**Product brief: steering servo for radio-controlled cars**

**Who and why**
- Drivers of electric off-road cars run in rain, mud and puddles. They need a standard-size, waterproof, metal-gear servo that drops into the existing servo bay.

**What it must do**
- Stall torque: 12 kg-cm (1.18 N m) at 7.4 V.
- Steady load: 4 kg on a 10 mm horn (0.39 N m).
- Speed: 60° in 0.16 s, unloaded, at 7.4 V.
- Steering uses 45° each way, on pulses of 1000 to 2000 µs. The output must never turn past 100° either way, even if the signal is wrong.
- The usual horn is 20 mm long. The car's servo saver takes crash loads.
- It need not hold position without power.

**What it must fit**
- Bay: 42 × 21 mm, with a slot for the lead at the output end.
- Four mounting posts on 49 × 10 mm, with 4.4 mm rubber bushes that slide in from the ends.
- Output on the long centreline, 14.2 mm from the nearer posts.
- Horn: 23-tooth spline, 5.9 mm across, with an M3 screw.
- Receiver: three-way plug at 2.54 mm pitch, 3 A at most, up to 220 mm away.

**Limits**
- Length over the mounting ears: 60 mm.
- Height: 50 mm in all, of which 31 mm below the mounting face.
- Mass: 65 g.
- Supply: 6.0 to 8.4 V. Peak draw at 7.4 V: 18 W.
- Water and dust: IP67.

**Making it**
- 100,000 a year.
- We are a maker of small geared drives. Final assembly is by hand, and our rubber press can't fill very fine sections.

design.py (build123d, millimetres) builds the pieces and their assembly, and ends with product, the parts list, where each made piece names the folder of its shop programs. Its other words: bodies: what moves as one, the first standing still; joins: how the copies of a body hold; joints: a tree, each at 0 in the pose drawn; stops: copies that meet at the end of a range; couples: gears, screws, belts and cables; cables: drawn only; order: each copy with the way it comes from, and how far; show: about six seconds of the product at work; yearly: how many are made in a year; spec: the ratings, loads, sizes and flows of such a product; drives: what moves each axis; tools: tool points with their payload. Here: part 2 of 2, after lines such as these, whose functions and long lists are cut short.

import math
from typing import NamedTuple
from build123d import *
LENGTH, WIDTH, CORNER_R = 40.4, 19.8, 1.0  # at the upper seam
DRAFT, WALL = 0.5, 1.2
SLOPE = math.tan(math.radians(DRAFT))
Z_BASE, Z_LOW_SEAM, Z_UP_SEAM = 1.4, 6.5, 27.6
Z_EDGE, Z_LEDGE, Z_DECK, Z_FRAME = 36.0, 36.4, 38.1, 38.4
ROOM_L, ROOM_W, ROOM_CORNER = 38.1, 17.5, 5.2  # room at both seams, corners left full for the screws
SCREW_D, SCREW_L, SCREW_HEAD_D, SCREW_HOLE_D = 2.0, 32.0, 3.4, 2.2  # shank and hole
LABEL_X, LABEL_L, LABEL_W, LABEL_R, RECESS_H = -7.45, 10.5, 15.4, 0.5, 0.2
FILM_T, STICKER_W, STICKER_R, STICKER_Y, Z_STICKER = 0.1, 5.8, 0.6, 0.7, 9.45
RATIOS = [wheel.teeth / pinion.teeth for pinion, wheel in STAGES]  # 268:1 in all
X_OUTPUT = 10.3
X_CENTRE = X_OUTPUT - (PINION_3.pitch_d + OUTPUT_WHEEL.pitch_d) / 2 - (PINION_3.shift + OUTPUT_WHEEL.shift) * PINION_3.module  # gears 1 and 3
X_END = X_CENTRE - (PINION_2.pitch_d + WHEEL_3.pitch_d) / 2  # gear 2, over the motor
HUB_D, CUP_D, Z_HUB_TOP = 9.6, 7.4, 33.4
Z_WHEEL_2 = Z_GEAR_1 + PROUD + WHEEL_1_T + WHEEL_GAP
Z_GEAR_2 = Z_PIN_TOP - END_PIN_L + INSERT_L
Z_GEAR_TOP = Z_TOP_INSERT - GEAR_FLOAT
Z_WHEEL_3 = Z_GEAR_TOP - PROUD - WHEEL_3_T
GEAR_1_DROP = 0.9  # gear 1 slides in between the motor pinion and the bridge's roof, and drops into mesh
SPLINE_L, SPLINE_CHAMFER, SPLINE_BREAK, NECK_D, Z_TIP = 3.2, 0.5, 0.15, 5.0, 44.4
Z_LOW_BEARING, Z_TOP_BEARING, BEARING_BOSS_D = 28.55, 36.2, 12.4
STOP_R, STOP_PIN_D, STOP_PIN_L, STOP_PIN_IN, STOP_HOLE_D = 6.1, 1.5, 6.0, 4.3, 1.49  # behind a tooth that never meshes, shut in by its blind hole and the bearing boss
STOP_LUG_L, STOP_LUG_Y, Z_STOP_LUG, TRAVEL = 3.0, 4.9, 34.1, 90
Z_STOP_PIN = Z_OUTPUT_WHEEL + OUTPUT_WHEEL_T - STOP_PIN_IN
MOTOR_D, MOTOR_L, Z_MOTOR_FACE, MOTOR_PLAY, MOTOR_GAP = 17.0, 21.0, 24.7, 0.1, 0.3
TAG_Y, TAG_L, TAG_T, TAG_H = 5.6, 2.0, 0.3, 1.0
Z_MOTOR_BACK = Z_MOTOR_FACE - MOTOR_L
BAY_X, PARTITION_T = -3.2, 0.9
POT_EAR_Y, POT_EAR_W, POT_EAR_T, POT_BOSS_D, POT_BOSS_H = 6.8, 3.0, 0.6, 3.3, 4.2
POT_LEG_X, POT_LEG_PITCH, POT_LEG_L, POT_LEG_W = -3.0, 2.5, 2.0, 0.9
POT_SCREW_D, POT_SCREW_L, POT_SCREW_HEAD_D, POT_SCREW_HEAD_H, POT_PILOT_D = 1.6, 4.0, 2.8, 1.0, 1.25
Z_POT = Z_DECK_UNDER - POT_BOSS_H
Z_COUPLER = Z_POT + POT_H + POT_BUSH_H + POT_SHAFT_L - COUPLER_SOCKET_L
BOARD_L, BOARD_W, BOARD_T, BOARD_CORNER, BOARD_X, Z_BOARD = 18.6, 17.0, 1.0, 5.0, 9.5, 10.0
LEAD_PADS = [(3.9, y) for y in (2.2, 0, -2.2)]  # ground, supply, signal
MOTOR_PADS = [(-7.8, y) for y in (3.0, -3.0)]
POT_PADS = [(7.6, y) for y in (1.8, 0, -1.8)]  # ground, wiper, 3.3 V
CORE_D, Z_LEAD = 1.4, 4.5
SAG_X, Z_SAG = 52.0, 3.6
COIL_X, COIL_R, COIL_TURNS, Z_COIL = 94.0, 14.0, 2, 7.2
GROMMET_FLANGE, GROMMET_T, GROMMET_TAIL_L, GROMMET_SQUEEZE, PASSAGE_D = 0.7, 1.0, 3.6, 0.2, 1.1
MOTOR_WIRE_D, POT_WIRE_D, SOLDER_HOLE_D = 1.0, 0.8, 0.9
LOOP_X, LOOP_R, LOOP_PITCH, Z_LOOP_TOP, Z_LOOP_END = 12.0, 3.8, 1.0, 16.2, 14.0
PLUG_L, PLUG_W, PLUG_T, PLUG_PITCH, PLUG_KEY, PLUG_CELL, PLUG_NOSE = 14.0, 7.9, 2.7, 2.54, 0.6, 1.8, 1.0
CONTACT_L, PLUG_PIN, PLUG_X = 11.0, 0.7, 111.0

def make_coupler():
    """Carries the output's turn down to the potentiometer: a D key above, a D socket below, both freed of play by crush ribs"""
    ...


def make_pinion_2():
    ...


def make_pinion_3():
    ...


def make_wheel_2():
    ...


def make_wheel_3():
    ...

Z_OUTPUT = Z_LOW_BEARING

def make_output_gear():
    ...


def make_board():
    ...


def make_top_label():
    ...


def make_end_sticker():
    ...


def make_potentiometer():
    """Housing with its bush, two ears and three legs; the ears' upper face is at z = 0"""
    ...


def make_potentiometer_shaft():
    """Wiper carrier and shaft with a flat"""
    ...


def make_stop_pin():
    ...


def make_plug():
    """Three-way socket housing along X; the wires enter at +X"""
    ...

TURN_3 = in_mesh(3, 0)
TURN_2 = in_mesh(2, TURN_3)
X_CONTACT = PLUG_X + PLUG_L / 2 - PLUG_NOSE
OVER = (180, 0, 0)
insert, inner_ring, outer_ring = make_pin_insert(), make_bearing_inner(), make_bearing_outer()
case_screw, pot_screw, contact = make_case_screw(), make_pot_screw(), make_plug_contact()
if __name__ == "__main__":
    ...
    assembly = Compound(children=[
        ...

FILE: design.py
        Location((X_END, 0, Z_WHEEL_2), (0, 0, TURN_2)) * make_wheel_2(),  # Wheel 2-1
        Location((X_END, 0, Z_GEAR_2), (0, 0, TURN_2)) * make_pinion_2(),  # Pinion 2-1
        Location((X_CENTRE, 0, Z_WHEEL_3), (0, 0, TURN_3)) * make_wheel_3(),  # Wheel 3-1
        Location((X_CENTRE, 0, Z_GEAR_TOP), (180, 0, -TURN_3)) * make_pinion_3(),  # Pinion 3-1
        Location((X_OUTPUT, 0, Z_OUTPUT)) * make_output_gear(),  # Output gear-1
        Location((X_OUTPUT + STOP_R, 0, Z_STOP_PIN)) * make_stop_pin(),  # Stop pin-1
        *[Location((X_OUTPUT, 0, z)) * inner_ring for z in (Z_LOW_BEARING, Z_TOP_BEARING)],  # Bearing inner ring
        *[Location((X_OUTPUT, 0, z)) * outer_ring for z in (Z_LOW_BEARING, Z_TOP_BEARING)],  # Bearing outer ring
        Location((X_OUTPUT, 0, Z_COUPLER)) * make_coupler(),  # Coupler-1
        Location((X_OUTPUT, 0, Z_POT)) * make_potentiometer(),  # Potentiometer-1
        Location((X_OUTPUT, 0, Z_POT)) * make_potentiometer_shaft(),  # Potentiometer shaft-1
        *[Location((X_OUTPUT, j * POT_EAR_Y, Z_POT - POT_EAR_T), OVER) * pot_screw for j in (-1, 1)],  # Potentiometer screw
        Location((BOARD_X, 0, Z_BOARD)) * make_board(),  # Board-1
        Location((LABEL_X, 0, Z_FRAME - RECESS_H)) * make_top_label(),  # Top label-1
        Location((-LENGTH / 2 - (Z_UP_SEAM - Z_STICKER) * SLOPE, STICKER_Y, Z_STICKER), (0, DRAFT - 90, 0)) * make_end_sticker(),  # End sticker-1
        Location((PLUG_X, 0, PLUG_T / 2), (0, 0, 180)) * make_plug(),  # Plug-1
        *[Location((X_CONTACT, k * PLUG_PITCH, PLUG_T / 2), (0, 0, 180)) * contact for k in (-1, 0, 1)],  # Plug contact
    ])

AHEAD, BACK, UPWARD, DOWNWARD = [1, 0, 0], [-1, 0, 0], [0, 0, 1], [0, 0, -1]


def coil(x, y, r, z0, z1, turns):
    """Clockwise turns about x, y, which begin and end on the +Y side."""
    quarters = 4 * turns
    ways = [(round(math.sin(q * math.pi / 2)), round(math.cos(q * math.pi / 2))) for q in range(quarters + 1)]
    return [["case", [x + r * sin, y + r * cos, z0 + (z1 - z0) * q / quarters], [cos, -sin, 0]] for q, (sin, cos) in enumerate(ways)]


def lead_core(k, finish):
    """One core of the 270 mm flat lead: from its solder hole through the grommet, and in two turns down to its contact."""
    (x, y), across = LEAD_PADS[k], (1 - k) * CORE_D
    return {"d": CORE_D, "finish": finish, "through": [
        ["case", [BOARD_X + x, y, Z_BOARD], DOWNWARD],
        ["case", [ROOM_L / 2 - GROMMET_T, across, Z_LEAD], AHEAD],
        ["case", [LENGTH / 2 + GROMMET_T + GROMMET_TAIL_L + 1, across, Z_LEAD], AHEAD],
        ["case", [SAG_X, across, Z_SAG], AHEAD],
        *coil(COIL_X, -COIL_R, COIL_R + across, Z_COIL, PLUG_T / 2, COIL_TURNS),
        ["case", [PLUG_X - PLUG_L / 2, (1 - k) * PLUG_PITCH, PLUG_T / 2], AHEAD],
        ["case", [X_CONTACT - CONTACT_L, (1 - k) * PLUG_PITCH, PLUG_T / 2], AHEAD]]}


def motor_wire(k):
    (x, y), z = MOTOR_PADS[k], (Z_BASE + WALL + Z_MOTOR_BACK) / 2
    tag_y = math.copysign(TAG_Y, y)
    return {"d": MOTOR_WIRE_D, "finish": "red plastic", "through": [
        ["case", [X_END + TAG_L / 2, tag_y, z], AHEAD],
        ["case", [BAY_X, (tag_y + y) / 2, z], [1, -math.copysign(0.3, y), 0]],
        ["case", [BOARD_X + x, y, Z_BOARD - 2], UPWARD],
        ["case", [BOARD_X + x, y, Z_BOARD], UPWARD]]}


def pot_wire(k, finish):
    """With one turn of slack, so that the board can be drawn out of the case on its wires."""
    (x, y), r = POT_PADS[k], LOOP_R + (1 - k) * LOOP_PITCH
    return {"d": POT_WIRE_D, "finish": finish, "through": [
        ["case", [X_OUTPUT + POT_LEG_X, (1 - k) * POT_LEG_PITCH, Z_POT - POT_EAR_T - POT_LEG_L], DOWNWARD],
        *coil(LOOP_X, 0, r, Z_LOOP_TOP, Z_LOOP_END, 1),
        ["case", [BOARD_X + x, y, Z_BOARD + BOARD_T], DOWNWARD]]}


def copies(name, count):
    return [f"{name}-{k + 1}" for k in range(count)]


def made(folder, material, finish, **more):
    return {"folder": folder, "material": material, "finish": finish, **more}


def bought(name, material, finish, grams, **more):
    return {"bought": name, "material": material, "finish": finish, "grams": grams, **more}


def forming_thread(d, pitch, length):
    return [{"male": True, "d": d, "pitch": -pitch, "from": [0, 0, 0], "to": [0, 0, -length]}]


def hinge(name, x, z, **more):
    return {"name": name, "type": "hinge", "on": "case", "moves": name, "at": [x, 0, z], "axis": UPWARD, **more}


def put(names, way, travel):
    return {"put": [names] if isinstance(names, str) else names, "from": way, "travel": travel}


CASE_PLASTIC, CASE_FINISH = "PA6-GF30", "#34383b plastic"
BRASS, SOFT_STEEL, GEAR_STEEL = "brass C360", "free-cutting steel 11SMnPb30", "case-hardening steel 16MnCr5"
TOUGH_STEEL = "alloy steel 42CrMo4"  # bar as sold, quenched and tempered to about 30 HRC
MOTOR = "brushed DC motor 17 x 21, 7.4 V, 17000 rpm, 7.4 mN m and 2.4 A at stall"
POT = "rotary potentiometer 5 kOhm, 10 mm, 220 degrees, with two ears"
BEARING = "ball bearing MR106 6x10x2.5"
PLUG = "three-way receiver plug, 8.4 V 3 A, crimp contacts at 2.54 mm"

product = {
    "name": "Waterproof metal-gear steering servo, 12 kg-cm, 23T",
    "yearly": 100000,
    "pieces": {
        "Middle case": made("middle_case", CASE_PLASTIC, CASE_FINISH),
        "Top cover": made("top_cover", CASE_PLASTIC, CASE_FINISH),
        "Bottom cover": made("bottom_cover", CASE_PLASTIC, CASE_FINISH),
        "Coupler": made("coupler", "acetal (POM)", "white plastic"),
        "Grommet": made("grommet", "rubber NBR", "black rubber"),
        "Output gear": made("output_gear", BRASS, "brass"),
        "Motor pinion": made("motor_pinion", BRASS, "brass"),
        "Wheel 1": made("wheel_1", SOFT_STEEL, "blackened steel"),
        "Wheel 2": made("wheel_2", BRASS, "brass"),
        "Wheel 3": made("wheel_3", TOUGH_STEEL, "blackened steel"),
        "Pinion 1": made("pinion_1", GEAR_STEEL, "blackened steel"),
        "Pinion 2": made("pinion_2", GEAR_STEEL, "blackened steel"),
        "Pinion 3": made("pinion_3", GEAR_STEEL, "blackened steel"),
        "Pin insert": made("pin_insert", BRASS, "brass"),
        "Board": made("board", "FR4", "green"),
        "Top label": made("top_label", "PET", "orange plastic"),
        "End sticker": made("end_sticker", "PET", "white plastic"),
        "Motor": bought(MOTOR, "steel", "zinc steel", 12),
        "Motor rotor": bought(MOTOR, "steel", "copper", 7),
        "Potentiometer": bought(POT, "PBT-GF30", "dark green plastic", 1.2),
        "Potentiometer shaft": bought(POT, "brass", "brass", 0.4),
        "Bearing inner ring": bought(BEARING, "bearing steel 100Cr6", "steel", 0.2),
        "Bearing outer ring": bought(BEARING, "bearing steel 100Cr6", "steel", 0.4),
        "Centre pin": bought("hardened ground needle roller DIN 5402 1.5x11.8", "bearing steel 100Cr6", "steel", 0.17),
        "End pin": bought("hardened ground needle roller DIN 5402 1.5x7.8", "bearing steel 100Cr6", "steel", 0.11),
        "Stop pin": bought("hardened ground dowel pin ISO 8734 1.5x6", "bearing steel 100Cr6", "steel", 0.08),
        "Case screw": bought("thread-forming pan head screw 2x32, cross recess, black zinc", "steel", "blackened steel", 0.7, threads=forming_thread(SCREW_D, 0.6, SCREW_L)),
        "Potentiometer screw": bought("thread-forming pan head screw 1.6x4, cross recess", "steel", "zinc steel", 0.1, threads=forming_thread(POT_SCREW_D, 0.5, POT_SCREW_L)),
        # The seam rings come from a seal maker: their section is finer than the shop's press fills. Each is stretched 1 to 2 % round its groove's inner wall
        "Lower seam ring": bought("sealing ring NBR moulded to order, bore 31.6, oval section 0.45x0.95", "rubber NBR", "black rubber", 0.05),
        "Upper seam ring": bought("sealing ring NBR moulded to order, bore 31.2, oval section 0.45x0.95", "rubber NBR", "black rubber", 0.05),
        "Shaft ring": bought("O-ring 6x0.7 NBR", "rubber NBR", "black rubber", 0.01),
        "Plug": bought(PLUG, "PA6", "black plastic", 0.25),
        "Plug contact": bought(PLUG, "phosphor bronze", "brass", 0.06),
    },
    # Grease on the meshes, pins and rings and varnish on the board are not listed
    "bodies": {
        "case": ["Middle case-1"],
        "output": ["Output gear-1", "Stop pin-1", "Bearing outer ring-1", "Bearing inner ring-2", "Coupler-1", "Potentiometer shaft-1"],
        "gear 3": ["Wheel 3-1", "Pinion 3-1"],
        "gear 2": ["Wheel 2-1", "Pinion 2-1"],
        "gear 1": ["Wheel 1-1", "Pinion 1-1"],
        "rotor": ["Motor rotor-1", "Motor pinion-1"],
    },
    # The pinions drive their wheels by stub splines and the motor its pinion by a flat; the presses only keep them on.
    # Bearing rings in the mouldings sit on crush ribs. The rings that turn with the output are slip fits and the coupler a push fit, all shut in at both ends.
    # Motor and board are bedded in neutral-curing (alkoxy) silicone adhesive.
    "joins": [
        ["Motor pinion-1", "Motor rotor-1", "press"],
        *[[f"Pinion {k}-1", f"Wheel {k}-1", "press"] for k in (1, 2, 3)],
        ["Stop pin-1", "Output gear-1", "press"],
        ["Bearing inner ring-1", "Middle case-1", "press"], ["Bearing outer ring-2", "Top cover-1", "press"],
        ["Pin insert-1", "Middle case-1", "press"], ["Pin insert-2", "Middle case-1", "press"],
        ["Pin insert-3", "Top cover-1", "press"], ["Pin insert-4", "Top cover-1", "press"],
        ["Motor-1", "Middle case-1", "glue"], ["Board-1", "Middle case-1", "glue"],
        ["Top label-1", "Top cover-1", "glue"], ["End sticker-1", "Middle case-1", "glue"],
    ],
    "joints": [
        hinge("output", X_OUTPUT, Z_TOP_BEARING, range=[-TRAVEL, TRAVEL]),  # from stop to stop; pulses of 1000 to 2000 us use the middle half
        hinge("gear 3", X_CENTRE, Z_WHEEL_3),
        hinge("gear 2", X_END, Z_HUB_TOP),
        hinge("gear 1", X_CENTRE, Z_WHEEL_2),
        hinge("rotor", X_END, Z_MOTOR_FACE),
    ],
    "stops": [{"joint": "output", "at": at, "between": ["Stop pin-1", "Top cover-1"]} for at in (-TRAVEL, TRAVEL)],
    "couples": [
        {"follows": "gear 3", "drive": "output", "ratio": -RATIOS[3], "between": ["Pinion 3-1", "Output gear-1"]},
        {"follows": "gear 2", "drive": "gear 3", "ratio": -RATIOS[2], "between": ["Pinion 2-1", "Wheel 3-1"]},
        {"follows": "gear 1", "drive": "gear 2", "ratio": -RATIOS[1], "between": ["Pinion 1-1", "Wheel 2-1"]},
        {"follows": "rotor", "drive": "gear 1", "ratio": -RATIOS[0], "between": ["Motor pinion-1", "Wheel 1-1"]},
    ],
    # The motor's 6.7 mN m at the current limit x 268 x 0.9 a stage gives 1.18 N m at stall, on 7.4 and on 8.4 V; 17000 rpm / 268 gives 60 degrees in 0.16 s.
    # The teeth and pins leave about 1.3 degrees of play at the output, inside the position loop.
    "drives": [{"joint": "output", "by": ["Motor-1", "Motor rotor-1"], "rated": 0.39, "peak": 1.18, "speed": 380, "brake": False}],
    "tools": [{"on": "Output gear-1", "at": [X_OUTPUT, 0, Z_TIP], "payload_kg": 4}],  # steady load on a 10 mm horn
    # Rails: 6.0 to 8.4 V, limited to 2.2 A, from the receiver over the red and brown cores to J1 and a 47 uF reservoir; 3.3 V, 10 mA, from U2 for U1 and the potentiometer.
    # Motor: the interlocked bridge Q1 to Q4, which drives and brakes, over the two red wires from J2. Potentiometer: three wires to J3, its wiper to the converter of U1.
    # Command pulse: orange core, over R5 to U1. There is no holding brake and no stop button: taking the supply away stops the drive.
    # U1 limits the current by the shunt R6 and reads its own temperature; its program, which is not part of this design, backs off in a long stall.
    # The lead is bonded in the grommet with cyanoacrylate over the whole passage, so a pull goes to the case and not to the solder joints.
    "cables": [
        *[lead_core(k, finish) for k, finish in enumerate(("#6b2f26 plastic", "#e5262d plastic", "#f7922a plastic"))],
        *[motor_wire(k) for k in range(2)],
        *[pot_wire(k, finish) for k, finish in enumerate(("green plastic", "yellow plastic", "red plastic"))],
    ],
    # The case is turned over twice, and whatever is loose lies on its upper side: motor and potentiometer, then the gears and the top cover, then the board and the bottom cover.
    # The wires are soldered before the board is seated, with the grommet already on the lead; the lead then lies across the lower ring. The case screws take 0.1 N m.
    "order": [
        put("Middle case-1", UPWARD, 10),
        put(["Pin insert-1", "Pin insert-2"], UPWARD, 8),
        {"group": "motor", "steps": [{"put": ["Motor-1", "Motor rotor-1"]}, put("Motor pinion-1", UPWARD, 6)]},
        put("@motor", DOWNWARD, 28),
        put(["Potentiometer-1", "Potentiometer shaft-1"], DOWNWARD, 28),
        put(copies("Potentiometer screw", 2), DOWNWARD, 24),
        {"group": "first gear", "steps": [{"put": ["Wheel 1-1"]}, put("Pinion 1-1", UPWARD, 4)]},
        {"put": ["@first gear"], "path": [[0, 0, GEAR_1_DROP], [0, -20, 0]]},
        put(["Centre pin-1", "End pin-1"], UPWARD, 10),
        put(["Bearing inner ring-1", "Bearing outer ring-1"], UPWARD, 10),
        put("Coupler-1", UPWARD, 8),
        {"group": "second gear", "steps": [{"put": ["Wheel 2-1"]}, put("Pinion 2-1", UPWARD, 6)]},
        put("@second gear", UPWARD, 12),
        {"group": "output gear", "steps": [{"put": ["Output gear-1"]}, put("Stop pin-1", UPWARD, 16)]},
        put("@output gear", UPWARD, 12),
        {"group": "third gear", "steps": [{"put": ["Wheel 3-1"]}, put("Pinion 3-1", DOWNWARD, 5)]},
        put("@third gear", UPWARD, 16),
        put("Upper seam ring-1", UPWARD, 20),
        {"group": "top", "steps": [{"put": ["Top cover-1"]}, put(["Pin insert-3", "Pin insert-4"], DOWNWARD, 12),
                                   put("Shaft ring-1", DOWNWARD, 14), put(["Bearing inner ring-2", "Bearing outer ring-2"], DOWNWARD, 13)]},
        put("@top", UPWARD, 20),
        put("Lower seam ring-1", DOWNWARD, 6),
        put("Board-1", DOWNWARD, 10),
        put("Grommet-1", DOWNWARD, 6),
        put("Bottom cover-1", DOWNWARD, 10),
        put(copies("Case screw", 4), DOWNWARD, 35),
        put("Top label-1", UPWARD, 8),
        put("End sticker-1", BACK, 10),
        put(["Plug-1", *copies("Plug contact", 3)], UPWARD, 10),
    ],
    "show": [
        {"move": {"output": 45}, "seconds": 0.8},
        {"move": {"output": -45}, "seconds": 1.2},
        {"move": {"output": TRAVEL}, "seconds": 1.4},
        {"move": {"output": -TRAVEL}, "seconds": 1.8},
        {"move": {"output": 0}, "seconds": 1.0},
    ],
    "spec": {
        "grams": 57,
        "volts": 7.4, "watts": 18, "ip": 67,
        "mates": [["Output gear-1", "M3"]],
        "loads": [{"joint": "output", "newton_metres": 1.18}],
    },
}
